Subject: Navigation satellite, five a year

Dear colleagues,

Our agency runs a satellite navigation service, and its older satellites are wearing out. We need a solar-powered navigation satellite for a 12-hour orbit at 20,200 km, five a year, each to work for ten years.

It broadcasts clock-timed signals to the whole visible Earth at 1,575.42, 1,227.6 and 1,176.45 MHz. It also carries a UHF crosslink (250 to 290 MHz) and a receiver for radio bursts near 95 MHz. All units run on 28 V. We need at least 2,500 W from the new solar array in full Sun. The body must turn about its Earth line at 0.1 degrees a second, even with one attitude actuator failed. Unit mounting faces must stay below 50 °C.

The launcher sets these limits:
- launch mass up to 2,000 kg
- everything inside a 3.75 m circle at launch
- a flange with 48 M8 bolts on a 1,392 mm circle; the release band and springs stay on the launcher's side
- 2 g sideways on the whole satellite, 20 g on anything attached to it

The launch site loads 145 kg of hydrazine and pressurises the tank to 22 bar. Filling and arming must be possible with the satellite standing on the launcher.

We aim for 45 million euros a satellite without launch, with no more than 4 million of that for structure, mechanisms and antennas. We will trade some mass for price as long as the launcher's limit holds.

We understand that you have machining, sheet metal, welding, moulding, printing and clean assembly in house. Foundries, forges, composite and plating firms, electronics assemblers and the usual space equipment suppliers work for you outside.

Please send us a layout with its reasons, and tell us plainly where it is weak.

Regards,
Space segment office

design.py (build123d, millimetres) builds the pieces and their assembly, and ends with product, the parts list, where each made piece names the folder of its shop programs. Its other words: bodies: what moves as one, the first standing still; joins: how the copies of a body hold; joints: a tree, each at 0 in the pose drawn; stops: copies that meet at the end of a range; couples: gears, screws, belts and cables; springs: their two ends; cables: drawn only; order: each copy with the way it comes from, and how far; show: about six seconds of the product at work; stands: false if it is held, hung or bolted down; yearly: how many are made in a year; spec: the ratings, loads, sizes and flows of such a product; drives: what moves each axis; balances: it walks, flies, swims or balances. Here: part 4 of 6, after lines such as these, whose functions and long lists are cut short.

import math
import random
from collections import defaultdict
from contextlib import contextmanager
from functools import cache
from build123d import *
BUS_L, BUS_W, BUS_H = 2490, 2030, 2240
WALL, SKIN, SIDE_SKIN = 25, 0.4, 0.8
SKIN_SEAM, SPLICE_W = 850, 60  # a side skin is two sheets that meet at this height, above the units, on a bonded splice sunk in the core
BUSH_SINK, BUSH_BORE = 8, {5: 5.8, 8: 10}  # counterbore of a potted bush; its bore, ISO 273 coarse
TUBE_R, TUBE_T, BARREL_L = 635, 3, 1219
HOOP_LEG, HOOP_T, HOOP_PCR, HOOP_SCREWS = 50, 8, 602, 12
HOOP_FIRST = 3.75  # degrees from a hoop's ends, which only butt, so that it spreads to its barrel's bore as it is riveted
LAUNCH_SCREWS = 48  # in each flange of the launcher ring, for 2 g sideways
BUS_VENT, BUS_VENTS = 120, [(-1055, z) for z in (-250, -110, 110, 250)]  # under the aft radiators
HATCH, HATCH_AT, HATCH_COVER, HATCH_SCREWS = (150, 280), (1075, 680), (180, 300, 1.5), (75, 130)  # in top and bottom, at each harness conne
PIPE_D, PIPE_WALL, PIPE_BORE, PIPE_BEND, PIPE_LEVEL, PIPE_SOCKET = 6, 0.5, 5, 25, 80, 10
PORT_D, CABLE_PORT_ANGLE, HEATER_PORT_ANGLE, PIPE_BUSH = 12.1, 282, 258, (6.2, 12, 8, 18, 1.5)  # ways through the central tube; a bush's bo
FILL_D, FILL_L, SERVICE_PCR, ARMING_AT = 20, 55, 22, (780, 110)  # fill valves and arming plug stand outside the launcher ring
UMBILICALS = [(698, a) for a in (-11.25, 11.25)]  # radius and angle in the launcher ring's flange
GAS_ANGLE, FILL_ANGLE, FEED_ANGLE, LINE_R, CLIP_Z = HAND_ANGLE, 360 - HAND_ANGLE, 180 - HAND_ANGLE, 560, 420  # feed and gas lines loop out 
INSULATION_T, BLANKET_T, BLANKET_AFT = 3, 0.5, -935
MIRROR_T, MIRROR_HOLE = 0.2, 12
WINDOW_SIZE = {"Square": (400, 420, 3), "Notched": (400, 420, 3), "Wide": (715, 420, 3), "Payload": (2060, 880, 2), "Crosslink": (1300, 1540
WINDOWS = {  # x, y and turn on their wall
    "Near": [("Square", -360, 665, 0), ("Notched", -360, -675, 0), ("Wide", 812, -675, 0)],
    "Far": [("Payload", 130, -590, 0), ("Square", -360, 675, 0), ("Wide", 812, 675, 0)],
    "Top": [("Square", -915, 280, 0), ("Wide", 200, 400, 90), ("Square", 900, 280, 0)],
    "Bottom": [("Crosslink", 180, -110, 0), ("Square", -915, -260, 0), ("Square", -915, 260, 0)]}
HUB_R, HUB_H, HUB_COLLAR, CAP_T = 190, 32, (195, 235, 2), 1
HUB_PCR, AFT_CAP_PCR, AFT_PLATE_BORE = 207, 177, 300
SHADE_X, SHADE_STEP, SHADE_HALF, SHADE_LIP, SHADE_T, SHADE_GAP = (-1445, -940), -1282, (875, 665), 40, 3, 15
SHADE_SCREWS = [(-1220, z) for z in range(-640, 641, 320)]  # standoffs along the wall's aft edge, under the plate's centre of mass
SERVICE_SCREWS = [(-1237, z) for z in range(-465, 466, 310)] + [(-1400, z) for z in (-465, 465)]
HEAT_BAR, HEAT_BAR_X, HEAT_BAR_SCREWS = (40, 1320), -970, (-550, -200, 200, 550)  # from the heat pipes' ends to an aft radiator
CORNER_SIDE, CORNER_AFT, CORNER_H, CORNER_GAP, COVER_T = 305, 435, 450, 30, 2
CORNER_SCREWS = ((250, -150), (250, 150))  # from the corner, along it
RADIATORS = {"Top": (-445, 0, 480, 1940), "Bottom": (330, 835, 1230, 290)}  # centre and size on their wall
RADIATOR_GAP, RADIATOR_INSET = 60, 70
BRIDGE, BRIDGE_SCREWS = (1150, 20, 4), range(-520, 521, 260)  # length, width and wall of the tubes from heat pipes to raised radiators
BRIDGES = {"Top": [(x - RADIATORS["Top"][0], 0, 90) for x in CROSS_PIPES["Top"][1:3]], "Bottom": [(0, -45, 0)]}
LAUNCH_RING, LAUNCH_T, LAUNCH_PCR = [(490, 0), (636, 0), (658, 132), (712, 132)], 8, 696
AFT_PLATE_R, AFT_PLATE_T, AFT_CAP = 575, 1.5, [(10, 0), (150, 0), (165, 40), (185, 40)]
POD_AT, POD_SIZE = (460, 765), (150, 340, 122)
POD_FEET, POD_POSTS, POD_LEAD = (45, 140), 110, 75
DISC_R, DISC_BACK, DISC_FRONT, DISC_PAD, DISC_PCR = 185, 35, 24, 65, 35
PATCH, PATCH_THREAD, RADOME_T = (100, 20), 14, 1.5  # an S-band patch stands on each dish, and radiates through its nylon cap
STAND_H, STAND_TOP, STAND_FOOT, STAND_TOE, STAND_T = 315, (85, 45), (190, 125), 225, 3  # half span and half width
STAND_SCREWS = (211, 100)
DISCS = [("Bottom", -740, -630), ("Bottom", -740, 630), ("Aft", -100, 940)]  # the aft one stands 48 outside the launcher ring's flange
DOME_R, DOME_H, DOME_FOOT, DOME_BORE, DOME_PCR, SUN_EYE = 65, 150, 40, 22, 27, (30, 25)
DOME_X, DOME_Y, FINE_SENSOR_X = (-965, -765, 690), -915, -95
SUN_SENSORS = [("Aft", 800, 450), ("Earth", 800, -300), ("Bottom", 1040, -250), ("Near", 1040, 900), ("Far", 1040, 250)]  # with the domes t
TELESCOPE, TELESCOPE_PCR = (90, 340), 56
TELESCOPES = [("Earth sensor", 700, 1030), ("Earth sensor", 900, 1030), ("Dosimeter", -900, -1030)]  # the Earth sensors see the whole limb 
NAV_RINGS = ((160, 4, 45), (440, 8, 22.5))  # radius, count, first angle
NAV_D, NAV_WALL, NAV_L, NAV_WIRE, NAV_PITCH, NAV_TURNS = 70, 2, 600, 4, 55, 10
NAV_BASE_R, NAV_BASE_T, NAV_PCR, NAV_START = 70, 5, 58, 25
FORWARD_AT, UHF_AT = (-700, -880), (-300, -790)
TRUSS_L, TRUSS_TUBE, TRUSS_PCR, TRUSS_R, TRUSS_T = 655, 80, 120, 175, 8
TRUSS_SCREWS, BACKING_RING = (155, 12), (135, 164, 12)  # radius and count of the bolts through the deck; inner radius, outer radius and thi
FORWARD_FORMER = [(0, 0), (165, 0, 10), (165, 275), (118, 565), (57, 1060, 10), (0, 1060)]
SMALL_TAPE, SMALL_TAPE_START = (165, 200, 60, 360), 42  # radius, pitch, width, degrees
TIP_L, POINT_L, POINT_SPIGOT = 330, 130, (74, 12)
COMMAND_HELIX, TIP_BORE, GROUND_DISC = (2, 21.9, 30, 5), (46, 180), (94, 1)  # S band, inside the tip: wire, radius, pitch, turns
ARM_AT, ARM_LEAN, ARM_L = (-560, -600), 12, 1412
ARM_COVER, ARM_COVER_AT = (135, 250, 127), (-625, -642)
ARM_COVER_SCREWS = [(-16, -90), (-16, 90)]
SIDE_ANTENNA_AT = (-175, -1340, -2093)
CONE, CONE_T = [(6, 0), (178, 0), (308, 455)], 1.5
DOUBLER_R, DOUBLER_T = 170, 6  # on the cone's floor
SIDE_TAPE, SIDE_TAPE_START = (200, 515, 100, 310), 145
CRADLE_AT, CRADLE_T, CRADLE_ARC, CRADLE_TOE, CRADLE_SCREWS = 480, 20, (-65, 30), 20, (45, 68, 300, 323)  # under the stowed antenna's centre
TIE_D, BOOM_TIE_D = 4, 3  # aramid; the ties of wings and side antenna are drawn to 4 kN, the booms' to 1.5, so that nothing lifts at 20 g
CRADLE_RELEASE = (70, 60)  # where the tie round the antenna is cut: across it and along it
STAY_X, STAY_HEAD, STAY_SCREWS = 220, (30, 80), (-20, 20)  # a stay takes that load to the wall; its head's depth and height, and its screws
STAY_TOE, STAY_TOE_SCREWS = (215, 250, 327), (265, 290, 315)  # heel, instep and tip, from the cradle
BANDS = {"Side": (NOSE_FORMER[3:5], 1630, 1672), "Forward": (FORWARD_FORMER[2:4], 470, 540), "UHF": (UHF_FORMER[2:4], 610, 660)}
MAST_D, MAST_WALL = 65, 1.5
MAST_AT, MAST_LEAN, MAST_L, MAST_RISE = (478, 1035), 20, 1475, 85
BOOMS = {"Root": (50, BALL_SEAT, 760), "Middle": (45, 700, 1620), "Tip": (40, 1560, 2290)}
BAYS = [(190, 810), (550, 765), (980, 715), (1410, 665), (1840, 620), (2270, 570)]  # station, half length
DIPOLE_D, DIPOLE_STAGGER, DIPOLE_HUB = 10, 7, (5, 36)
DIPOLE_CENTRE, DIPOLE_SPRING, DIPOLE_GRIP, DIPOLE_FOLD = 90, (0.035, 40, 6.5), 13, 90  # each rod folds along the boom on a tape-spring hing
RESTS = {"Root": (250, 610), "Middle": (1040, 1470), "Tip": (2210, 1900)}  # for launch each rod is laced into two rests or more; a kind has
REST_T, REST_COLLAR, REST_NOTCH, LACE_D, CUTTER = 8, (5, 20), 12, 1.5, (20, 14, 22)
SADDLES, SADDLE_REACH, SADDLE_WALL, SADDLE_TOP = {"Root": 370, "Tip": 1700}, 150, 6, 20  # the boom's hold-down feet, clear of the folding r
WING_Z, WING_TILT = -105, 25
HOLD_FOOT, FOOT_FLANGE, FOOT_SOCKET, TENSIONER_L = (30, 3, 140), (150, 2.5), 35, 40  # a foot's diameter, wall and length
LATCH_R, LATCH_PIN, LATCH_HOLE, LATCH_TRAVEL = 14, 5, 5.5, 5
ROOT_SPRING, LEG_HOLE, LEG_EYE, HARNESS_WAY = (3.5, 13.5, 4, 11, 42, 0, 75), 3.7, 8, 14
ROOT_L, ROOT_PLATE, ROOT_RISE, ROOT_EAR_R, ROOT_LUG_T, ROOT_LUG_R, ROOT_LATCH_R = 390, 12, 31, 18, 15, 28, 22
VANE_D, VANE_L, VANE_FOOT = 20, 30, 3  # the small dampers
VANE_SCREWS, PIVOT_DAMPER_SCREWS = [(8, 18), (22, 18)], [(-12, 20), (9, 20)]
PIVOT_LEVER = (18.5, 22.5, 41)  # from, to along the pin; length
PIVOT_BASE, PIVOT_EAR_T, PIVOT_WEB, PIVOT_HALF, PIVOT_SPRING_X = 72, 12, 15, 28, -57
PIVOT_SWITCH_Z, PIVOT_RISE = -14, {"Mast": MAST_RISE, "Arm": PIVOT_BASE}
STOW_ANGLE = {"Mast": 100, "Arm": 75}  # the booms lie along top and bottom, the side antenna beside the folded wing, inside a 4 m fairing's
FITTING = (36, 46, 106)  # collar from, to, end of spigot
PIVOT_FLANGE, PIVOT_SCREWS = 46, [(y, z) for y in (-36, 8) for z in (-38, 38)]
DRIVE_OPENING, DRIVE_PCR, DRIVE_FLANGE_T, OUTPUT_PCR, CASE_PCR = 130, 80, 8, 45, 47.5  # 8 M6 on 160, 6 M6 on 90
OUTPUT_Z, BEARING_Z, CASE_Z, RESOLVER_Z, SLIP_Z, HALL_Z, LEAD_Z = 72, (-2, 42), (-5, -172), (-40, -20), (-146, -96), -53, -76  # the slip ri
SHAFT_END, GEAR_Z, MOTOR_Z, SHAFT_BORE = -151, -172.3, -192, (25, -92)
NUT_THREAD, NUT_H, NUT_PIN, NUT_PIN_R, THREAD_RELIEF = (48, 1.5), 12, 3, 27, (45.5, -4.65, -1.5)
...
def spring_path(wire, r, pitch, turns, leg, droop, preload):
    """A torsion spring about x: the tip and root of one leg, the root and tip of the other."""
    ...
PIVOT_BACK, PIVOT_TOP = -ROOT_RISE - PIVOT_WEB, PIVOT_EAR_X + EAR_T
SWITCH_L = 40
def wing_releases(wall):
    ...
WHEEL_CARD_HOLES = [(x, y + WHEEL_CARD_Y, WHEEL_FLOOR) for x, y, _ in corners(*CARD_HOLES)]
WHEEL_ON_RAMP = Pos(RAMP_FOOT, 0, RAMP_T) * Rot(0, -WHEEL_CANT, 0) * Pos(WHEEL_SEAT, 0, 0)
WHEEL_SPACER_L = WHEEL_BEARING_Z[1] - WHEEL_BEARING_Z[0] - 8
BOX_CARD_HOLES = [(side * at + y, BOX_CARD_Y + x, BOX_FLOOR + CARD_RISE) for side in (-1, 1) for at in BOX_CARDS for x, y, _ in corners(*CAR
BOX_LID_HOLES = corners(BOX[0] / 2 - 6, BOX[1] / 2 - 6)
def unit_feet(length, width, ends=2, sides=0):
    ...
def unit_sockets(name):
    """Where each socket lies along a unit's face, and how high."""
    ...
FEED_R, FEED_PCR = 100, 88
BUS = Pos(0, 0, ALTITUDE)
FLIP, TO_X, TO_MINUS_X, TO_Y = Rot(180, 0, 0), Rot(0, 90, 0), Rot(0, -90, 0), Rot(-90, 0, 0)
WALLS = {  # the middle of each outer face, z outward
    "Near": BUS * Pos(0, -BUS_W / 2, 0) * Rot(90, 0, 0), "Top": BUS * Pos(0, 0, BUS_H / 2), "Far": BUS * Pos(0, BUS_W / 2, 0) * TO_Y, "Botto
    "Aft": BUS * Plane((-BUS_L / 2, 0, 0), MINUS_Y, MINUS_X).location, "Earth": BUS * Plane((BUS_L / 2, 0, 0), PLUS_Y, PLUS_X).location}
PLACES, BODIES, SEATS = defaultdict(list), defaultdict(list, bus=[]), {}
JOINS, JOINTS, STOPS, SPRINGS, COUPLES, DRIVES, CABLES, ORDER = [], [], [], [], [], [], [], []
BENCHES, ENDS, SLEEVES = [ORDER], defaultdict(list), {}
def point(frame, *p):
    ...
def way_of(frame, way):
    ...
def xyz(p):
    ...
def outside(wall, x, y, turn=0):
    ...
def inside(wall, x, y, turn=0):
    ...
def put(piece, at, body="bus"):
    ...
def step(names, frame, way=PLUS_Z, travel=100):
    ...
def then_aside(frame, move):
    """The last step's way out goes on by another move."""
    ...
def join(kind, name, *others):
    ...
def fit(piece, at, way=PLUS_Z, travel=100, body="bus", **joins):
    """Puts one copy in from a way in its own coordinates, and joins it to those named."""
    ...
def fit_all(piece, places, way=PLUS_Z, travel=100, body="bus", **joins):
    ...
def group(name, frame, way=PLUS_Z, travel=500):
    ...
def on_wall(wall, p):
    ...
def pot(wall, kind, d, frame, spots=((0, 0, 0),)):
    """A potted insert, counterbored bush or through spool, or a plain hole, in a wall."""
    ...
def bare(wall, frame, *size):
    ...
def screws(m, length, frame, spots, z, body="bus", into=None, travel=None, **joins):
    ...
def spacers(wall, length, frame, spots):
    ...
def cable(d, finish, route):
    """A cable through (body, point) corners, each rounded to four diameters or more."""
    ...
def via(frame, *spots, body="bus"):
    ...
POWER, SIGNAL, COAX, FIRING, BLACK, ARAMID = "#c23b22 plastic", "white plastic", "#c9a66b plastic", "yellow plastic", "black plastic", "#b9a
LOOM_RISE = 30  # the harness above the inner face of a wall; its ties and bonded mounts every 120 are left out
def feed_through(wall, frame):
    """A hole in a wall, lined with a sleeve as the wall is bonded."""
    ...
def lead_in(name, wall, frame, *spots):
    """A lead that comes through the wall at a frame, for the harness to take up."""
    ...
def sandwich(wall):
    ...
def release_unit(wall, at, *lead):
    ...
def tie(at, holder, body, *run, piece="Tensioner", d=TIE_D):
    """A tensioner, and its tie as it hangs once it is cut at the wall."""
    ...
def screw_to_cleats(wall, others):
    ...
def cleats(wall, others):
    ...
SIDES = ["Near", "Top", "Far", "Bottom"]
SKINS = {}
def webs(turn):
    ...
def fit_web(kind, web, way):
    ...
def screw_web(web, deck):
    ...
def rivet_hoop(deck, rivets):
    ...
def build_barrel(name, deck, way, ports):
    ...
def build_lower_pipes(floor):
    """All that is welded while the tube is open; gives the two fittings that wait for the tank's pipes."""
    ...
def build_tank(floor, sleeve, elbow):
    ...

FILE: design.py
def build_core():
    aft, floor, roof = WALLS["Aft"], inside("Aft", 0, 0), inside("Earth", 0, 0)
    bolts = circle(HOOP_PCR, HOOP_SCREWS, first=15)
    SKINS["Aft"] = sandwich("Aft")
    barrel = build_barrel("aft barrel", floor, PLUS_Z, PORT_ANGLES)
    fit("Launcher ring", aft * Pos(0, 0, LAUNCH_T))
    pot("Aft", "spool", CLEAR[8], aft, circle(HOOP_PCR, LAUNCH_SCREWS))
    screws(8, 45, aft, circle(HOOP_PCR, LAUNCH_SCREWS), LAUNCH_T)
    bare("Aft", aft, 2 * LAUNCH_RING[-1][0] + 6)
    for r, a in UMBILICALS:
        at = outside("Aft", r * cos(a), r * sin(a))
        fit("Umbilical socket", at * Pos(0, 0, LAUNCH_RING[-1][1]) * FLIP, travel=15)
        then_aside(aft, (400, 0, 0))
        lead_in("umbilical", "Aft", at, (0, 0, LAUNCH_RING[-1][1] - PLUG_L))
        ENDS["breakwires"].append(ENDS["umbilical"][-1])
    fittings = build_lower_pipes(floor)
    fit_all("Pipe guide", [floor * Rot(0, 0, a) * Pos(LINE_R, 0, CLIP_Z) for a in (FEED_ANGLE, GAS_ANGLE)], travel=900, glue=[barrel])
    cleats("Aft", SIDES)
    for kind, web in webs(0):
        fit_web(kind, web, PLUS_X)
        screw_web(web, "Aft")
    middle = fit("Hoop", floor * Pos(0, 0, MID_HOOP_Z) * Rot(0, 0, -HOOP_FIRST), glue=[barrel])
    rivet_hoop(floor, MIDDLE_RIVETS)
    build_tank(floor, *fittings)
    screws(8, 20, floor, bolts, DECK_Z)
    join("glue", build_barrel("fore barrel", roof, MINUS_Z, [CABLE_PORT_ANGLE]), middle)
    rivet_hoop(roof, MIDDLE_RIVETS)
    for kind, web in webs(180):
        fit_web(kind, web, MINUS_X)
    with group("Earth deck", WALLS["Earth"]):
        SKINS["Earth"] = sandwich("Earth")
        cleats("Earth", SIDES)
        network = SEATS[fit("Feed network", inside("Earth", NAV_FEED, 0))]
        screws(5, 16, network, circle(FEED_PCR, 4), UNIT_FOOT_T, into="Earth")
        fit_all("Backing ring", [inside("Earth", *spot) for spot in (FORWARD_AT, UHF_AT)], glue=["Earth skin-2"])
    port = Rot(0, 0, CABLE_PORT_ANGLE) * Pos(0, 0, PIPE_LEVEL)
    ENDS["feed"].append(("Earth", via(network * port, (FEED_R - 10, 0, 0), (2 * FEED_R, 0, 0)) + via(roof * port, (TUBE_R - 150, 0, 0), (TUBE_R + 100, 0, 0))))
    pot("Earth", "bush", 8, roof, bolts)
    screws(8, 25, WALLS["Earth"], bolts, -SKIN - BUSH_SINK)
    for p in bolts:
        bare("Earth", roof * Pos(p), 18)
    for _, web in webs(180):
        screw_web(web, "Earth")


def bearing(kind, at, body, way=PLUS_Z):
    rings = put(f"{kind} bearing outer", at), put(f"{kind} bearing inner", at, body)
    step(rings, at, way)
    return rings


def plug(card, name, plugs=DRIVER_PLUGS, rise=26):
    return via(card, (*plugs[name], CARD[2]), (*plugs[name], rise))


def heat_pad(card, sink):
    fit("Heat pad", card * Pos(0, HEAT_PAD_Y, -CARD_RISE), glue=[sink])  # self-adhesive


def build_wheel(number, wall, x, y, turn):
    body, seat = f"wheel {number}", inside(wall, x, y, turn)
    at = seat * WHEEL_ON_RAMP
    with group(f"wheel unit {number}", seat):
        base = fit("Wheel base", at)
        bearing("Wheel", at * Pos(0, 0, WHEEL_BEARING_Z[0]), body)
        fit("Outer wheel spacer", at * Pos(0, 0, WHEEL_BEARING_Z[1] - WHEEL_SPACER_L))
        fit("Inner wheel spacer", at * Pos(0, 0, WHEEL_BEARING_Z[1] - WHEEL_SPACER_L), body=body)
        bearing("Wheel", at * Pos(0, 0, WHEEL_BEARING_Z[1]), body)
        fit("Bearing retainer", at * Pos(0, 0, WHEEL_STACK))
        screws(3, 10, at, circle(RETAINER_PCR, 3), WHEEL_STACK + RETAINER[2])
        shaft = fit("Wheel shaft", at, body=body)
        stator = fit("Wheel stator", at * Pos(0, 0, WHEEL_STATOR_Z), MINUS_Z, glue=[base])
        hub_face = at * Pos(0, 0, ROTOR_HUB[0][1])
        with group(f"wheel rotor {number}", at, MINUS_Z, 100):
            rotor = fit("Wheel rotor", hub_face, MINUS_Z, body=body, glue=[fit("Rotor hub", at, body=body, glue=[shaft])])  # retaining compound
        fit("Wheel washer", hub_face * FLIP, body=body)
        screws(4, 12, hub_face * FLIP, [(0, 0)], 1.5, body, glue=[shaft])  # thread locker
        fit("Filter vent", at * Pos(WHEEL_VENT) * FLIP)
        card = at * Pos(0, WHEEL_CARD_Y, WHEEL_FLOOR + CARD_RISE)
        fit_all("Standoff", [at * Pos(p) for p in WHEEL_CARD_HOLES])
        heat_pad(card, base)
        fit("Driver card", card)
        screws(3, 6, card, corners(*CARD_HOLES), CARD[2])
        fit("Connector", at * Pos(WHEEL_SOCKET_X, 0, 0) * FLIP)
        fit("Flywheel", at, body=body)
        screws(5, 10, at, circle(WHEEL_HUB_PCR, 4), WHEEL_WEB[1], body, glue=[shaft])  # thread locker
        fit("Cover seal", at * Pos(0, 0, WHEEL_FLOOR - SEAL_GROOVE[1] / 2))
        fit("Wheel cover", at * Pos(0, 0, WHEEL_FLOOR + WHEEL_COVER[-1][1]) * FLIP, MINUS_Z)
        screws(4, 10, at, circle(WHEEL_COVER_PCR, WHEEL_COVER_SCREWS), WHEEL_FLOOR + WHEEL_COVER_T)
        fit("Hub seal", at * Pos(0, 0, HUB_SEAL_DEPTH / 2), MINUS_Z)
        with group(f"wheel bracket {number}", at, MINUS_Z, 100):
            bracket, (middle, out) = fit("Wheel bracket", seat), CHEEK_STRIP_AT
            fit_all("Cheek nut strip", [seat * Pos(middle, y, RAMP_T + CHEEK_STRIP[2] / 2) for y in (-out, out)], glue=[bracket])
        screws(5, 16, at * FLIP, circle(WHEEL_PCR, 4, first=45), RAMP_T)
        screws(5, 16, at * FLIP, corners(*WHEEL_OUTER_SCREWS), RAMP_T)
    screws(5, 16, seat, RAMP_SCREWS, RAMP_T, into=wall)
    feet = [on_wall(wall, point(seat, middle + along, y, 0)) for along in CHEEK_SCREWS for y in (-out, out)]  # the wheel overhangs them, so they are screwed from outside
    pot(wall, "bush", 5, WALLS[wall], feet)
    screws(5, 30, WALLS[wall], feet, -skin_t(wall) - BUSH_SINK)
    JOINTS.append({"name": body, "type": "hinge", "on": "bus", "moves": body, "at": xyz(point(at, 0, 0, WHEEL_BEARING_Z[1])), "axis": way_of(at, PLUS_Z)})
    DRIVES.append({"joint": body, "by": [stator, rotor], "rated": 0.075, "peak": 0.1, "speed": 36000, "brake": False})
    cable(3, POWER, via(at, (WHEEL_SOCKET_X, 0, 10), (WHEEL_SOCKET_X, 0, 42)) + plug(card, "supply")[::-1])
    for name, aside in (("motor", -1), ("sensors", 1)):
        cable(1.5, SIGNAL, via(at, (23.2, aside, WHEEL_LEAD[1]), (60, aside, WHEEL_LEAD[1]), (60, aside, 56)) + plug(card, name, rise=38)[::-1])
    tail = point(WHEEL_ON_RAMP, WHEEL_SOCKET_X, 0, -PLUG_L - 25)
    side = min((-1, 1), key=lambda s: abs(on_wall(wall, point(seat, 0, s, 0))[1]) - abs(point(seat, 0, s, 0).X))
    ENDS["wheels"].append((wall, via(at, (WHEEL_SOCKET_X, 0, -PLUG_L)) + via(seat, tail, *((CHEEK_PORT[1], side * y, CHEEK_PORT[2] - 10) for y in (60, 150)))))


def magnet(mouth, holder, body):
    fit("Magnet", mouth * Pos(0, 0, -MAGNET[1] - 0.2), travel=10, body=body, glue=[holder])


def switch(face, wall, body="bus"):
    """A Hall switch, set 0.5 back from a face in a wall of that thickness and locked by its nut."""
    fit("Hall switch", face * Pos(0, 0, 0.5), travel=30, body=body)
    fit("Switch nut", face * Pos(0, 0, wall), travel=30, body=body)


def build_drive(wall):
    side = wall.lower()
    hub, rotor = f"{side} hub", f"{side} motor"
    at = wing_frame(wall) * TO_Y
    gear, motor = at * Pos(0, 0, GEAR_Z) * FLIP, at * Pos(0, 0, MOTOR_Z)
    with group(f"{side} wing drive", at):
        fit("Drive housing", at)
        bearing("Drive", at * Pos(0, 0, BEARING_Z[1]), hub, MINUS_Z)
        fit("Outer bearing spacer", at * Pos(0, 0, BEARING_Z[0] + 8), MINUS_Z)
        with group(f"{side} drive shaft", at, travel=250):
            shaft = fit("Drive shaft", at, body=hub)
            magnet(at * Pos(20, 0, HALL_Z) * TO_X, shaft, hub)
        fit("Inner bearing spacer", at * Pos(0, 0, BEARING_Z[0] + 8), MINUS_Z, 200, hub)
        bearing("Drive", at * Pos(0, 0, BEARING_Z[0]), hub, MINUS_Z)
        fit("Lock nut", at * Pos(0, 0, BEARING_Z[0] - NUT_H), MINUS_Z, 200, hub, glue=[shaft])  # thread locker
        case = fit("Drive case", at, MINUS_Z, 200)
        screws(5, 25, at, circle(CASE_PCR, 6, first=30), DRIVE_FLANGE_T, travel=120)
        for fixed, moving, z in (("Resolver stator", "Resolver rotor", RESOLVER_Z[0]), ("Brush block", "Slip rings", SLIP_Z[0])):
            pair = put(fixed, at * Pos(0, 0, z)), put(moving, at * Pos(0, 0, z), hub)
            step(pair, at, MINUS_Z, 200)
            join("glue", pair[0], case)
            join("glue", pair[1], shaft)
        cup = fit("Flexspline", at * Pos(0, 0, GEAR_Z) * FLIP, body=hub)
        screws(3, 10, at * FLIP, circle(GEAR_BOSS_PCR, 8), GEAR_BOSS - SHAFT_END, hub)
        with group(f"{side} gear head", at, MINUS_Z, 100):
            fit("Motor mount", at)
            fit("Circular spline", gear, MINUS_Z)
            screws(3, 16, at, circle(GEAR_PCR, 12), GEAR_Z)
            stepper = put("Stepper", motor), put("Stepper shaft", motor, rotor)
            step(stepper, at, MINUS_Z)
            screws(4, 12, motor * FLIP, corners(NEMA_HOLES / 2, NEMA_HOLES / 2), 6)
            generator = fit("Wave generator", gear, MINUS_Z, body=rotor)
            fit("Wheel washer", at * Pos(0, 0, GEAR_Z), body=rotor)
            screws(4, 12, at, [(0, 0)], GEAR_Z + 1.5, rotor, glue=stepper[1:])  # thread locker
        screws(5, 30, motor * FLIP, circle(CASE_PCR, 6, first=30), 0)
        for turn in (0, 180):
            fit("Hall switch", at * Rot(0, 0, turn) * Pos(21.5, 0, HALL_Z) * TO_X, glue=[case])  # thread locker
    pot(wall, "hole", DRIVE_OPENING, at)
    screws(6, 20, at, circle(DRIVE_PCR, 8), DRIVE_FLANGE_T, into=wall)
    for name, body in ((f"{side} drive", hub), (rotor, rotor)):
        JOINTS.append({"name": name, "type": "hinge", "on": "bus", "moves": body, "at": xyz((at if body == hub else motor).position), "axis": PLUS_Y})
    COUPLES.append({"follows": rotor, "drive": f"{side} drive", "ratio": -100, "between": [generator, cup], "unit": True})
    DRIVES.append({"joint": f"{side} drive", "by": list(stepper), "rated": 30, "peak": 36, "speed": 1, "brake": False})
    ENDS["array"].append((wall, via(at, (-2, 33.5, SLIP_Z[1]), (-2, 33.5, LEAD_Z + 2), (-2, 85, LEAD_Z + 2))))
    ENDS["hinges"].append((wall, via(at, (5, 33.5, SLIP_Z[1]), (5, 33.5, LEAD_Z + 2), (5, 85, LEAD_Z + 2))))
    splice = (0, 90, HALL_Z)
    for x in (-3, 3):  # a winding, a resolver and a zero switch for each channel
        ENDS[f"{side} stepper"].append((wall, via(motor, (x, NEMA_SIDE / 2 + 8, -45), (x, 120, -45)) + via(at, (x, 120, -WALL - LOOM_RISE))))
        ENDS[f"{side} resolver"].append((wall, via(at, splice, (x, 100, HALL_Z))))
    cable(3, SIGNAL, via(at, (0, 35, RESOLVER_Z[0]), (0, 35, HALL_Z), splice))
    for s in (-1, 1):
        cable(2, SIGNAL, via(at, (s * (21.5 + SWITCH_L), 0, HALL_Z), (s * 80, 0, HALL_Z), (s * 80, 70, HALL_Z), splice))


def facing_lane(wall, x, y):
    return inside(wall, x, y, 180 if y > 0 else 0)


def build_drive_box(wall):
    at = facing_lane(wall, BOX_AT[0], UPWARD[wall] * BOX_AT[1])
    length, width, height = BOX
    channels = {side: [at * Pos(side * x, BOX_CARD_Y, BOX_FLOOR + CARD_RISE) * Rot(0, 0, 90) for x in BOX_CARDS] for side in (-1, 1)}
    with group(f"{wall.lower()} drive box", at):
        box = fit("Drive box", at)
        for fuses, driver in channels.values():
            heat_pad(driver, box)
            step([put("Fuse card", fuses), put("Driver card", driver)], at)
        screws(3, 8, at, BOX_CARD_HOLES, BOX_FLOOR + CARD_RISE + CARD[2])
        fit_all("Connector", [at * Pos(side * x, -width / 2, SOCKET_Z) * Rot(90, 0, 0) for side in channels for x in BOX_SOCKETS.values()])
        fit("Drive box lid", at * Pos(0, 0, height))
        screws(4, 12, at, BOX_LID_HOLES, height + BOX_LID_T)
    screws(5, 16, at, unit_feet(length, width), BOX_FLOOR, into=wall)

    def socket(side, name, *depths):
        return via(at, *((side * BOX_SOCKETS[name], y - width / 2, SOCKET_Z) for y in depths or (10, 30)))

    for side, (fuses, driver) in channels.items():
        for name in BOX_SOCKETS:
            ENDS[f"{wall} box {name}"].append((wall, socket(side, name, -PLUG_L, -PLUG_L - 40)))
        for name, card, plugs in (("supply", fuses, FUSE_PLUGS), ("wheel", fuses, FUSE_PLUGS), ("motor", driver, DRIVER_PLUGS), ("sensors", driver, DRIVER_PLUGS)):
            cable(2.5, SIGNAL, socket(side, name) + plug(card, name, plugs)[::-1])
        cable(2.5, POWER, plug(fuses, "driver", FUSE_PLUGS, 32) + plug(driver, "supply", rise=32)[::-1])
        for computer in channels:  # either computer closes the inhibit loop, and commands the wing's and the wheel's driver
            for end in (plug(fuses, "inhibit", FUSE_PLUGS), plug(driver, "supply"), socket(side, "wheel")):
                cable(2, SIGNAL, socket(computer, "computer") + end[::-1])


def heat_unit(wall, unit, piece, width):
    _, _, x, z = FLAT_HEATERS[piece]
    at = SEATS[unit] * Pos(x, -width / 2, z) * Rot(90, 0, 0)
    fit(piece, at, travel=20, glue=[unit])
    then_aside(at, (0, 400, 0))
    ENDS["heaters"].append((wall, via(at, (0, 0, THERMOSTAT[1]), (0, 0, PLUG_L + 30))))


def build_wall(wall):
    with group(f"{wall.lower()} wall", WALLS[wall]):
        SKINS[wall] = sandwich(wall)
        if wall in UPWARD:
            build_drive(wall)
            build_drive_box(wall)
            for x, y in wing_releases(wall):
                release_unit(wall, outside(wall, x, y), *((x, y - math.copysign(r, y)) for r in (15, 40)))
            if wall == "Near":
                x, y = on_wall(wall, point(CRADLE_SEAT, CRADLE_RELEASE[0], 0, CRADLE_RELEASE[1]))
                release_unit(wall, outside(wall, x, y, 90), (x, y - 15), (x, y - 40))
        else:
            cleats(wall, list(UPWARD))
            for x, y in BOOM_RELEASES:
                release_unit(wall, outside(wall, x, y), (x + math.copysign(15, x), y), (math.copysign(HATCH_AT[0], x), y))
            for x, y, _ in corners(LOOM_X, BREAK_Y):
                screws(5, 16, SEATS[fit("Harness connector", inside(wall, x, y))], [(0, along) for along in BREAK_SCREWS], UNIT_FOOT_T, into=wall)
        for name, x, y in UNIT_SEATS[wall]:
            at, (length, width, *_) = facing_lane(wall, x, y), UNITS[name]
            unit = fit(name, at, travel=350)
            screws(6, 20, at, unit_feet(length, width, *UNIT_SCREWS.get(name, ())), UNIT_FOOT_T, into=wall)
            if name in HEATED:
                heat_unit(wall, unit, HEATED[name], width)
            ENDS[unit] = [(wall, via(at, *((along, -width / 2 - PLUG_L - out, z) for out in (0, 30)))) for along, z in unit_sockets(name)]
        for _, x, y, turn in (t for t in TORQUERS if t[0] == wall):
            at = inside(wall, x, y, turn)
            fit("Torque rod", at, travel=350)
            screws(5, 16, at, corners(*TORQUER_FEET), UNIT_FOOT_T, into=wall)
            end = -1 if turn == 0 else 1
            ENDS["torquers"].append((wall, via(at, *((0, end * (TORQUER[1] / 2 + out), SOCKET_Z) for out in (0, 25)))))
        for number, seat in enumerate(WHEELS, 1):
            if seat[0] == wall:
                build_wheel(number, *seat)
        for x in DOME_X if wall == "Top" else ():
            at, eye = outside(wall, x, DOME_Y), DOME_H - 5 - SUN_EYE[1]
            fit("Sun sensor", at * Pos(0, 0, eye), glue=[fit("Sensor dome", at, travel=200)])
            pot(wall, "spool", CLEAR[5], at, circle(DOME_PCR, 2))
            fit_all("Large washer", [at * FLIP * Pos(p) for p in circle(DOME_PCR, 2, WALL)])
            screws(5, 35, at * FLIP, circle(DOME_PCR, 2), WALL + 1.2)
            bare(wall, at, 2 * DOME_R + 4)
            lead_in("sun", wall, at, (0, 0, eye))
    screw_to_cleats(wall, ["Aft", "Earth"] + (["Top", "Bottom"] if wall in UPWARD else []))
    pot(wall, "bush", 5, WALLS[wall], WEB_STATIONS)
    screws(5, 30, WALLS[wall], WEB_STATIONS, -skin_t(wall) - BUSH_SINK)


def windows_and_eyes(wall):
    for kind, x, y, turn in WINDOWS.get(wall, ()):
        at, size = outside(wall, x, y, turn), [side + 4 for side in WINDOW_SIZE[kind][:2]]
        window = fit(f"{kind} window", at, glue=SKINS[wall][:1])
        if wall in RADIATORS:
            fit(f"{kind} mirror", at * Pos(0, 0, WINDOW_SIZE[kind][2]), glue=[window])  # conductive silicone
        bare(wall, at, *(size[::-1] if turn else size))
    for _, x, y in (sensor for sensor in SUN_SENSORS if sensor[0] == wall):
        at = outside(wall, x, y)
        fit("Sun sensor", at, glue=[SKINS[wall][UPWARD.get(wall, 0) * y > SKIN_SEAM]])
        bare(wall, at, SUN_EYE[0] + 4)
        lead_in("sun", wall, at, (0, 0, 0))


def build_deck_covers():
    for wall in ("Top", "Bottom", "Aft", "Earth"):
        stack = fit(f"{wall} insulation", WALLS[wall], travel=200, glue=SKINS[wall])  # blankets hang on hook-and-loop tape, and peel off the walls' screws
        fit(f"{wall} blanket", WALLS[wall] * Pos(0, 0, INSULATION_T), travel=200, glue=[stack])  # taped along its edges, with gaps to vent
        windows_and_eyes(wall)
    for wall, (x, y, _, _) in RADIATORS.items():
        at, size = outside(wall, x, y), [side + 4 for side in BRIDGE[:2]]
        for dx, dy, turn in BRIDGES[wall]:
            fit("Heat bridge", at * Pos(dx, dy, RADIATOR_GAP / 2) * Rot(0, 0, turn), glue=SKINS[wall])  # silver epoxy
            bare(wall, at * Pos(dx, dy), *(size[::-1] if turn else size))
        spacers(wall, RADIATOR_GAP, at, radiator_screws(wall))
        plate = fit(f"{wall} radiator", at * Pos(0, 0, RADIATOR_GAP + COVER_T) * FLIP, MINUS_Z, 200)
        fit(f"{wall} mirror", SEATS[plate] * Pos(0, 0, -MIRROR_T), MINUS_Z, 200, glue=[plate])  # conductive silicone
        screws(5, 80, at, radiator_screws(wall), RADIATOR_GAP + COVER_T, into=wall)
        screws(4, 10, at, bridge_screws(wall), RADIATOR_GAP + COVER_T)
    fit_all(f"Spacer {LAUNCH_T}", [WALLS["Aft"] * Pos(p) for p in circle(AFT_CAP_PCR, 3)])
    fit("Aft plate", WALLS["Aft"] * Pos(0, 0, LAUNCH_T), travel=200, glue=["Launcher ring-1"])
    fit("Aft cap", WALLS["Aft"] * Pos(0, 0, LAUNCH_T + AFT_PLATE_T + AFT_CAP[-1][1]) * FLIP, MINUS_Z, 200)
    screws(5, 20, WALLS["Aft"], circle(AFT_CAP_PCR, 3), LAUNCH_T + AFT_PLATE_T + CAP_T, into="Aft")
    for pod in PLACES["Thruster module"]:
        fit("Pod cover", pod * Pos(0, 0, POD_SIZE[2]) * FLIP, MINUS_Z, 200)
        screws(5, 16, pod, [(0, -POD_POSTS), (0, POD_POSTS)], POD_SIZE[2])
    at = outside("Aft", *ARMING_AT)
    fit("Arming plug", at)
    screws(5, 16, at, circle(SERVICE_PCR, 2), UNIT_FOOT_T, into="Aft")
    bare("Aft", at, 2 * SERVICE_PCR + 20, 36)
    lead_in("arming", "Aft", at, (0, 0, 0))
    at = outside("Top", FINE_SENSOR_X, DOME_Y)
    fit("Fine sun sensor", at)
    screws(5, 16, at, circle(DOME_PCR, 2), UNIT_FOOT_T, into="Top")
    bare("Top", at, 72)
    lead_in("sun", "Top", at, (0, 0, 0))
    for piece, x, y in TELESCOPES:
        at = outside("Earth", x, y, 180 if y > 0 else 0)
        fit(piece, at)
        screws(5, 16, at, circle(TELESCOPE_PCR, 3, first=45), UNIT_FOOT_T, into="Earth")
        bare("Earth", at, 134)
        lead_in(piece, "Earth", at, (0, 0, 0))


def build_side_covers():
    for wall in RADIATORS:
        hatches = corners(*HATCH_AT)
        pot(wall, "hole", HATCH, WALLS[wall], hatches)
        for cover in fit_all("Hatch cover", [outside(wall, x, y) for x, y, _ in hatches]):
            bare(wall, SEATS[cover], HATCH_COVER[0] + 2, HATCH_COVER[1] + 2)
        screws(4, 12, WALLS[wall], [(x + dx, y + dy, 0) for x, y, _ in hatches for dx, dy, _ in corners(*HATCH_SCREWS)], HATCH_COVER[2], into=wall)
    for wall, up in UPWARD.items():
        frame, hub = WALLS[wall], outside(wall, 0, up * WING_Z)
        stack = fit(f"{wall} insulation", frame, glue=SKINS[wall])
        for half in ("upper", "lower"):
            fit(f"{wall} {half} blanket", frame * Pos(0, 0, INSULATION_T), glue=[stack])
        windows_and_eyes(wall)
        fit("Hub collar", hub)
        fit("Hub shield", hub * Pos(0, 0, HUB_COLLAR[2] + HUB_H) * FLIP, MINUS_Z)
        screws(4, 12, hub, circle(HUB_PCR, 3), HUB_COLLAR[2] + CAP_T, into=wall)
        pot(wall, "hole", BUS_VENT, frame, BUS_VENTS)
        bare(wall, hub, 2 * HUB_COLLAR[1] + 4)
        for z in span(BUS_H - CORNER_H):
            at = BUS * Pos(-BUS_L / 2, -up * BUS_W / 2, z) * Rot(0 if up > 0 else 180, 0, 0)
            seats = ((wall, at * Rot(90, 0, 0), CORNER_SCREWS), ("Aft", at * TO_MINUS_X, [(0, CORNER_SCREWS[0][0])]))
            for face, seat, spots in seats:
                spacers(face, CORNER_GAP, seat, spots)
            BENCHES[-1].append({"put": [put("Corner cover", at)], "from": way_of(at, (-0.7071, -0.7071, 0)), "travel": 100})
            for face, seat, spots in seats:
                screws(5, 45, seat, spots, CORNER_GAP + COVER_T, into=face)
        spacers(wall, SHADE_GAP, frame, SHADE_SCREWS)
        fit("Heat bar", frame * Pos(HEAT_BAR_X, 0, SHADE_GAP / 2), glue=SKINS[wall][:1])  # silver epoxy
        shade = frame * Pos(0, 0, SHADE_GAP)
        if wall == "Near":  # fill valves and arming plug stand behind it
            with group("service radiator", shade, travel=100):
                plate = fit("Service radiator", shade)
                fit_all("Rivet nut", [shade * Pos(x, z, SHADE_T) * FLIP for x, z in SERVICE_SCREWS], MINUS_Z, 20, crimp=[plate])
        else:
            fit("Aft radiator", shade)
        screws(5, 30, frame, SHADE_SCREWS + [(HEAT_BAR_X, z) for z in HEAT_BAR_SCREWS], SHADE_GAP + SHADE_T, into=wall)
        if wall == "Near":
            fit("Service cover", shade * Pos(0, 0, SHADE_T))
            screws(5, 16, shade, SERVICE_SCREWS, 2 * SHADE_T)


def wind(piece, sizes, at, start, formers, body="bus"):
    (_, pitch, _, degrees), last = sizes, []
    for k, former in enumerate(formers):
        name = put(piece, at * Pos(0, 0, start + k * pitch * degrees / 360) * Rot(0, 0, k * degrees), body)
        BENCHES[-1].append({"put": [name], "in_place": "wound"})
        join("glue", name, former, *last)  # silver epoxy from end to end
        last = [name]


def fit_former(kind, at, seat_t, body="bus"):
    nut, screw = ("Long rivet nut", "Screw M5x25") if kind == "Forward" else ("Rivet nut", "Screw M5x20")
    with group(f"{kind.lower()} former", at):
        former = fit(f"{kind} former", at, body=body)
        fit_all(nut, [at * Pos(p) for p in former_screws(kind, FORMERS[kind][0][1])], MINUS_Z, 20, body, crimp=[former])
    seats = [at * Pos(p) * FLIP for p in former_screws(kind, -seat_t)]
    fit_all("Large washer", seats, travel=30, body=body)
    fit_all(screw, [seat * Pos(0, 0, 1.2) for seat in seats], travel=30, body=body)
    return former


def build_command_antenna(nose, former):
    top = nose * Pos(0, 0, GROUND_DISC[1])
    disc = fit("Ground disc", nose, glue=[former])
    with group("command antenna", nose, travel=100):
        tip = fit("Antenna tip", top, glue=[disc])
        helix = fit("Command helix", top * Pos(0, 0, 8), MINUS_Z, 200, glue=[tip])
        fit("Antenna point", top * Pos(0, 0, TIP_L), glue=[tip])
    return via(SEATS[helix], (COMMAND_HELIX[1], 0, 0), (12, 0, 12), (0, 0, 12), (0, 0, -30))


def build_fixed_antennas():
    for r, count, first in NAV_RINGS:
        for k, (x, y, _) in enumerate(circle(r, count, first=first)):
            at, ray = outside("Earth", x, y), outside("Earth", NAV_FEED, 0, first + 360 * k / count)  # all are clocked alike, so that a ring radiates in phase
            base = fit("Helix base", at)
            screws(5, 16, at, circle(NAV_PCR, 2, first=90), NAV_BASE_T, into="Earth")
            fit("Feed insulator", at * Pos(NAV_FEED, 0, -WALL), glue=[base])
            former = fit("Helix former", at * Pos(0, 0, NAV_BASE_T), glue=[base])
            fit("Helix wire", at * Pos(0, 0, NAV_START), travel=NAV_L, glue=[former])
            bare("Earth", at, 2 * NAV_BASE_R + 4)
            pot("Earth", "hole", 8, ray, [(r, 0, 0)])
            cable(3, COAX, via(ray, (r, 0, NAV_START), (r, 0, -WALL - 20), (FEED_R - 15, 0, -WALL - 20)))
    for kind, spot, turns in (("Forward", FORWARD_AT, 1), ("UHF", UHF_AT, 2)):
        at = outside("Earth", *spot, 90)
        top = at * Pos(0, 0, TRUSS_L)
        plate = fit("Truss plate", at)
        pot("Earth", "spool", CLEAR[6], at, circle(*TRUSS_SCREWS))
        screws(6, 45, at, circle(*TRUSS_SCREWS), TRUSS_T)
        tubes = fit_all("Truss tube", [at * Pos(p) for p in circle(TRUSS_PCR, 6, first=15)], glue=[plate])
        with group(f"{kind.lower()} former on its plate", top):
            fit("Truss plate", top * Pos(0, 0, -TRUSS_T), glue=tubes)
            former = fit_former(kind, top, TRUSS_T)
        wind("Small tape", SMALL_TAPE, top, SMALL_TAPE_START, [former] * turns)
        fit(f"{kind} band", top * Pos(0, 0, BANDS[kind][2]) * FLIP, MINUS_Z, 700, glue=[former])
        if kind == "Forward":
            feed = build_command_antenna(top * Pos(0, 0, FORWARD_FORMER[-1][1]), former)
            ENDS["command"].append(("Earth", feed + via(at, (-2, 0, -WALL - LOOM_RISE))))
        bare("Earth", at, 2 * TRUSS_R + 4)
        lead_in(kind, "Earth", at, (SMALL_TAPE[0], 3, TRUSS_L + SMALL_TAPE_START), (0, 0, TRUSS_L + SMALL_TAPE_START))
    for wall, x, y in DISCS:
        at = outside(wall, x, y)
        dish = at * Pos(0, 0, STAND_H + COVER_T)
        with group(f"disc antenna {len(PLACES['Disc stand']) + 1}", at):
            fit("Disc stand", at)
            back = fit("Disc dish", dish)
            fit("Patch antenna", dish)
            screws(5, 16, dish * FLIP, circle(DISC_PCR, 2), COVER_T + STAND_T)
        screws(5, 16, at, corners(*STAND_SCREWS), STAND_T, into=wall)
        fit("Disc cap", dish * Pos(0, 0, DISC_BACK + DISC_FRONT) * FLIP, MINUS_Z, glue=[back])  # elastic silicone
        size = (STAND_TOE - STAND_FOOT[0] + 14, 2 * STAND_FOOT[1] + 6)
        for s in (-1, 1):
            bare(wall, at * Pos(s * (STAND_TOE + STAND_FOOT[0] - 6) / 2, 0, 0), *size)
        bare(wall, at, 16)
        lead_in("discs", wall, at, (0, 0, STAND_H + COVER_T - PATCH[1]))


def spring(piece, sizes, at, fixed, moving, way=PLUS_Z):
    path = spring_path(*sizes)
    name = fit(piece, at, way, body=fixed)
    SPRINGS.append({"copy": name, "from": [fixed, xyz(point(at, *path[0]))], "to": [moving, xyz(point(at, *path[-1]))]})

def latched_hinge(name, at, fixed, moving, angle, fork, tongue, latch_at, after=None):
    """A hinge that springs open against its stop, where a sprung pin drops into its lug."""
    latch, seat = f"{name} latch", at * Pos(*latch_at, 0) * TO_X
    sleeve, pin = put("Latch body", seat, fixed), put("Latch pin", seat, latch)
    step([sleeve, pin], seat, travel=30)
    JOINTS.append({"name": latch, "type": "slide", "on": fixed, "moves": latch, "at": xyz(seat.position), "axis": way_of(at, PLUS_X), "range": [0, LATCH_TRAVEL], "holds_by": [sleeve, pin]})
    JOINTS.append({"name": name, "type": "hinge", "on": fixed, "moves": moving, "at": xyz(at.position), "axis": way_of(at, PLUS_X), "range": [0, angle],
                   "after": {**(after or {}), latch: LATCH_TRAVEL}, "holds_by": [pin, tongue]})
    STOPS.extend({"joint": name, "at": end, "between": [tongue, fork]} for end in (0, angle))


def build_pivot(kind, name, wall, at, after=None):
    with group(f"{name} bracket", at, PLUS_X, 200):
        bracket = fit(f"{kind} bracket", at)
        switch(at * Pos(0, -ROOT_RISE, PIVOT_SWITCH_Z) * Rot(90, 0, 0), PIVOT_WEB)
    flange = PIVOT_RISE[kind] - PIVOT_BASE + PIVOT_EAR_T
    screws(5, 45 if kind == "Mast" else 25, at * Pos(-PIVOT_RISE[kind], 0, 0) * TO_X, [(-z, y) for y, z in PIVOT_SCREWS], flange, into=wall)
    spring("Root spring", ROOT_SPRING, at * Pos(PIVOT_SPRING_X, 0, 0), "bus", name, PLUS_Y)
    BENCHES[-1][-1]["put"].append(put("Spring sleeve", at * Pos(PIVOT_EAR_T - PIVOT_BASE, 0, 0) * TO_X))
    with group(f"{name} fitting", at, PLUS_Y, 100):
        fitting = fit("Tube fitting", at, body=name)
        fit("Root bush", at * Pos(-ROOT_LUG_T / 2, 0, 0) * TO_X, body=name, press=[fitting])
        magnet(at * Pos(0, -ROOT_RISE, PIVOT_SWITCH_Z) * Rot(90, 0, 0), fitting, name)
    fit("Root pin", at * Pos(PIVOT_TOP, 0, 0) * TO_MINUS_X, MINUS_Z, press=[bracket])  # with retaining compound
    damper = at * Pos(PIVOT_TOP, 0, 0)
    step([put("Pivot damper case", damper), put("Pivot damper lever", damper, name)], at, PLUS_X)
    screws(4, 10, damper * TO_X, [(-z, y) for y, z in PIVOT_DAMPER_SCREWS], VANE_FOOT)
    screws(4, 20, damper * TO_X, [(0, PIVOT_LEVER[2])], PIVOT_LEVER[1], name)
    latched_hinge(name, at, "bus", name, STOW_ANGLE[kind], bracket, fitting, (PIVOT_TOP, -ROOT_LATCH_R), after)
    return fitting


SWITCH_TAIL = -ROOT_RISE - 0.5 - SWITCH_L


def pivot_leads(name, wall, at, leads, inward):
    """The leads that cross the pivot close to its axis, and the switch's lead."""
    over = MAST_D / 2 + 3
    for k, (end, lead) in enumerate(leads.items()):
        y, z = 10 - 4 * k, 4 * k - 10
        ENDS[end].append((wall, lead + via(at, (over, 60, z), body=name) + via(at, (over, y, z), (over, y, -54)) + inward))
    ENDS["pivots"].append((wall, via(at, (0, SWITCH_TAIL, PIVOT_SWITCH_Z), (0, SWITCH_TAIL - 9, PIVOT_SWITCH_Z), (0, SWITCH_TAIL - 9, -42), (0, -40, -48)) + inward))


def whips(mast):
    return [f"{mast} rod {k + 1}" for k in range(2 * len(DIPOLE_WAYS) * len(BAYS))]


def build_rest(mast, boom, kind, station, holder):
    """A rest, its cutter, and the lace as it lies round the folded rods until the mast has latched; gives the rest and the cutter's terminals."""
    at, pad, clear = boom * Pos(0, 0, station), BOOMS[kind][0] / 2 + REST_COLLAR[0] + 1, (DIPOLE_D + LACE_D) / 2
    rest = fit(f"{kind} rod rest", *((at * FLIP, MINUS_Z) if station == RESTS["Tip"][0] else (at, PLUS_Z)), 700, mast, glue=[holder])
    fit("Lace cutter", at * Pos(pad, 0, 0) * TO_X, body=mast, glue=[rest])
    plane, lace = at * Pos(0, 0, REST_T / 2 + LACE_D), []
    for angle, sides in folded_rods(station).items():
        lace += via(plane * Rot(0, 0, angle), (DIPOLE_HINGE + clear, sides[0] - clear / 2, 0), (DIPOLE_HINGE + clear, sides[-1] + clear / 2, 0), body=mast)
    first, last = (via(plane, (pad + CUTTER[2], y, 0), body=mast) for y in (LACE_D, -LACE_D))
    cable(LACE_D, BLACK, first + lace + last)
    return rest, via(at, *((MAST_D / 2 + 3, 0, z) for z in span(CUTTER[0])), body=mast)


def build_bay(mast, boom, bay, hub, rest, bodies):
    rays = dipole_rays(boom, bay[0])
    centres = [fit("Dipole centre", ray, body=mast, glue=[hub]) for ray in rays[::2]]
    for k, (ray, body) in enumerate(zip(rays, bodies)):
        tapes = fit("Dipole spring", ray * Pos(0, 0, DIPOLE_CENTRE / 2 - DIPOLE_GRIP), travel=30, body=body, solder=[centres[k // 2]])
        rod = fit(f"Dipole {2 * bay[1]}", ray * Pos(0, 0, DIPOLE_ROOT), travel=30, body=body, solder=[tapes])
        JOINTS.append({"name": body, "type": "hinge", "on": mast, "moves": body, "at": xyz(point(ray, 0, 0, DIPOLE_HINGE)), "axis": way_of(ray, MINUS_Y), "range": [0, DIPOLE_FOLD], "flexes": tapes})
        STOPS.append({"joint": body, "at": DIPOLE_FOLD, "between": [rod, rest]})


def build_mast(name, turn, after):
    seat = outside("Aft", 0, 0, turn) * Pos(*MAST_AT) * Rot(0, 0, -MAST_LEAN)
    upright = seat * Pos(0, 0, MAST_RISE)
    at, ball = upright * TO_MINUS_X, upright * Pos(0, MAST_L, 0)
    fitting = build_pivot("Mast", name, "Aft", at, {**dict.fromkeys(whips(name), DIPOLE_FOLD), **after})
    last = fit("Elbow", ball, PLUS_Y, body=name, glue=[fit("Mast", upright * Pos(0, FITTING[1], 0) * TO_Y, body=name, glue=[fitting])])
    boom, hubs, rests, cutters = ball * FLIP, {}, {}, []
    for kind in BOOMS:
        last = fit(f"{kind} boom", boom, body=name, glue=[last])
        for station in sorted([bay[0] for bay in boom_bays(kind)] + list(RESTS[kind]) + ([SADDLES[kind]] if kind in SADDLES else [])):
            if station == SADDLES.get(kind):
                frame = ball * Pos(0, 0, -station) * Rot(0, 0, -BOOM_STOW) * TO_Y
                saddle, tip = fit(f"{kind} saddle", frame, PLUS_Y, 700, name, glue=[last]), SADDLE_FLOOR - HOLD_FOOT[2]
                fit("Hold-down foot", frame * Pos(SADDLE_REACH, 0, tip), MINUS_Z, body=name, glue=[saddle])
                tie(frame * Pos(SADDLE_REACH, 0, SADDLE_TOP), saddle, name, (0, 0, tip - SADDLE_TOP - 10), d=BOOM_TIE_D)
            elif station in RESTS[kind]:
                rests[station], terminals = build_rest(name, boom, kind, station, last)
                cutters.append(terminals)
            else:
                hubs[station] = fit(f"{kind} dipole hub", boom * Pos(0, 0, station), travel=700, body=name, glue=[last])
    for k, bay in enumerate(BAYS):
        far_rest = list(rests.values())[k + 1 if bay != BAYS[-1] else k - 1]
        build_bay(name, boom, bay, hubs[bay[0]], far_rest, whips(name)[2 * len(DIPOLE_WAYS) * k:])
    for near, far in zip(cutters, cutters[1:]):
        cable(2, BLACK, [near[1], far[0]])
    fit("Boom cap", ball * Pos(0, 0, -BOOMS["Tip"][2]), MINUS_Z, body=name, glue=[last])
    hole, beside = seat * Pos(62, -25, 0), -MAST_D / 2 - 3
    feed_through("Aft", hole)
    bare("Aft", seat, 190)
    splice = (beside, MAST_L, 60 - BAYS[1][0])
    for ray in dipole_rays(boom, BAYS[1][0])[1:3]:
        cable(2, BLACK, via(upright, splice, body=name) + via(ray, (DIPOLE_D / 2 + 1, 0, DIPOLE_CENTRE / 2 - 5), body=name))
    coax = via(upright, splice, (beside, MAST_L, -100), (beside, MAST_L - 90, -60), (beside, MAST_L - 170, 0), (beside - 3, 300, 0), (-27, 200, 30), (10, 100, 38), body=name)
    firing = cutters[0][:1] + via(upright, (-beside, MAST_L, -100), (-beside, MAST_L - 90, -60), (-beside, MAST_L - 170, 0), (3 - beside, 300, 0), (27, 200, 30), (6, 100, 38), body=name)
    pivot_leads(name, "Aft", at, {"masts": coax, "laces": firing}, via(hole, (0, 0, MAST_RISE - 20), (0, 0, -WALL - LOOM_RISE)))


ARM_PIVOT = outside("Near", *ARM_AT, 180 + ARM_LEAN) * Pos(0, 0, PIVOT_BASE) * TO_MINUS_X
SIDE_AXIS = BUS * Plane(SIDE_ANTENNA_AT, PLUS_Z, PLUS_X).location
CRADLE_SEAT = ARM_PIVOT * Rot(STOW_ANGLE["Arm"], 0, 0) * ARM_PIVOT.inverse() * SIDE_AXIS * Pos(0, -CRADLE_RISE, CRADLE_AT)


def build_cradle():
    cradle = fit("Cradle", CRADLE_SEAT, PLUS_Y)
    screws(6, 35, CRADLE_SEAT * TO_Y, [(x, -CRADLE_T / 2) for x in CRADLE_SCREWS], CRADLE_TOE, into="Near")
    bare("Near", CRADLE_SEAT * Pos(sum(CRADLE_SCREWS) / len(CRADLE_SCREWS), 0, CRADLE_T / 2), 305, 105)
    stay = CRADLE_SEAT * Pos(STAY_X + CRADLE_T / 2, 0, CRADLE_T) * TO_MINUS_X
    fit("Cradle stay", stay, PLUS_Y)
    screws(6, 35, CRADLE_SEAT * FLIP, [(STAY_X, -CRADLE_RISE - y) for y in STAY_SCREWS], 0)
    screws(6, 35, stay * TO_Y, [(x, -CRADLE_T / 2) for x in STAY_TOE_SCREWS], CRADLE_TOE, into="Near")
    bare("Near", stay * Pos(STAY_TOE_SCREWS[0], 0, CRADLE_T / 2), 65, 140)
    horn, r = CRADLE_SEAT * Pos(CRADLE_TIE) * TO_X, CRADLE_R + TIE_D
    bight = [(r * cos(a), CRADLE_RISE + r * sin(a), CRADLE_T / 2) for a in range(90, 226, 15)] + [(CRADLE_RELEASE[0], 8, CRADLE_RELEASE[1])]
    tie(horn, cradle, "bus", *(point(horn.inverse() * CRADLE_SEAT, *p) for p in bight), piece="Sprung tensioner")
    return cradle


def build_side_arm():
    name, at, axis = "side arm", ARM_PIVOT, SIDE_AXIS
    cradle = build_cradle()
    fitting = build_pivot("Arm", name, "Near", at)
    arm = fit("Arm tube", at * Pos(0, FITTING[1], 0) * TO_Y, body=name, glue=[fitting])
    foot = put("Arm foot", BUS * Pos(ARM_END), name)
    step([foot], at, PLUS_Y)
    join("glue", foot, arm)
    cone = fit("Antenna cone", axis, body=name)
    fit("Cone doubler", axis, travel=500, body=name, glue=[cone])
    screws(6, 20, axis, CONE_SCREWS, DOUBLER_T, name)
    fit("Cable sleeve", axis * Pos(0, 0, -5), body=name, glue=[cone])
    former = fit_former("Side", axis, CONE_T, name)
    bulkhead = fit("Side bulkhead", axis, body=name, glue=[former])
    fit("Nesting stud", axis * Pos(STUD_AT) * TO_X, travel=30, body=name, glue=[bulkhead])  # bonded with the antenna in its cradle, so that cone and ring both seat
    nose = fit("Nose former", axis, body=name, glue=[bulkhead])
    STOPS[-1]["between"] = [bulkhead, cradle]  # stowed, it lies in its cradle
    wind("Side tape", SIDE_TAPE, axis, SIDE_TAPE_START, [former, nose, nose], name)
    fit("Side band", axis * Pos(0, 0, BANDS["Side"][2]) * FLIP, MINUS_Z, body=name, glue=[nose])
    cover = outside("Near", *ARM_COVER_AT)
    fit("Arm cover", cover, travel=200)
    screws(5, 16, cover, ARM_COVER_SCREWS, COVER_T, into="Near")
    bare("Near", cover * Pos(40, 0, 0), 140, ARM_COVER[1])
    hole = cover * Pos(14, -70, 0)
    feed_through("Near", hole)
    coax = via(axis, (SIDE_TAPE[0], 3, SIDE_TAPE_START), (0, 0, SIDE_TAPE_START), (0, 0, -40), body=name) + via(at, (70, ARM_L + 30, -50), (MAST_D / 2 + 3, ARM_L - 100, -10), body=name)
    pivot_leads(name, "Near", at, {name: coax}, via(hole, (0, 0, 60), (0, 0, -WALL - LOOM_RISE), (-112, 0, -WALL - LOOM_RISE)))


def wing_frame(wall):
    out, sun = Vector(way_of(WALLS[wall], PLUS_Z)), Vector(-cos(WING_TILT), 0, -sin(WING_TILT))
    return Plane(WALLS[wall].position + Vector(0, 0, WING_Z), out.cross(sun), sun).location
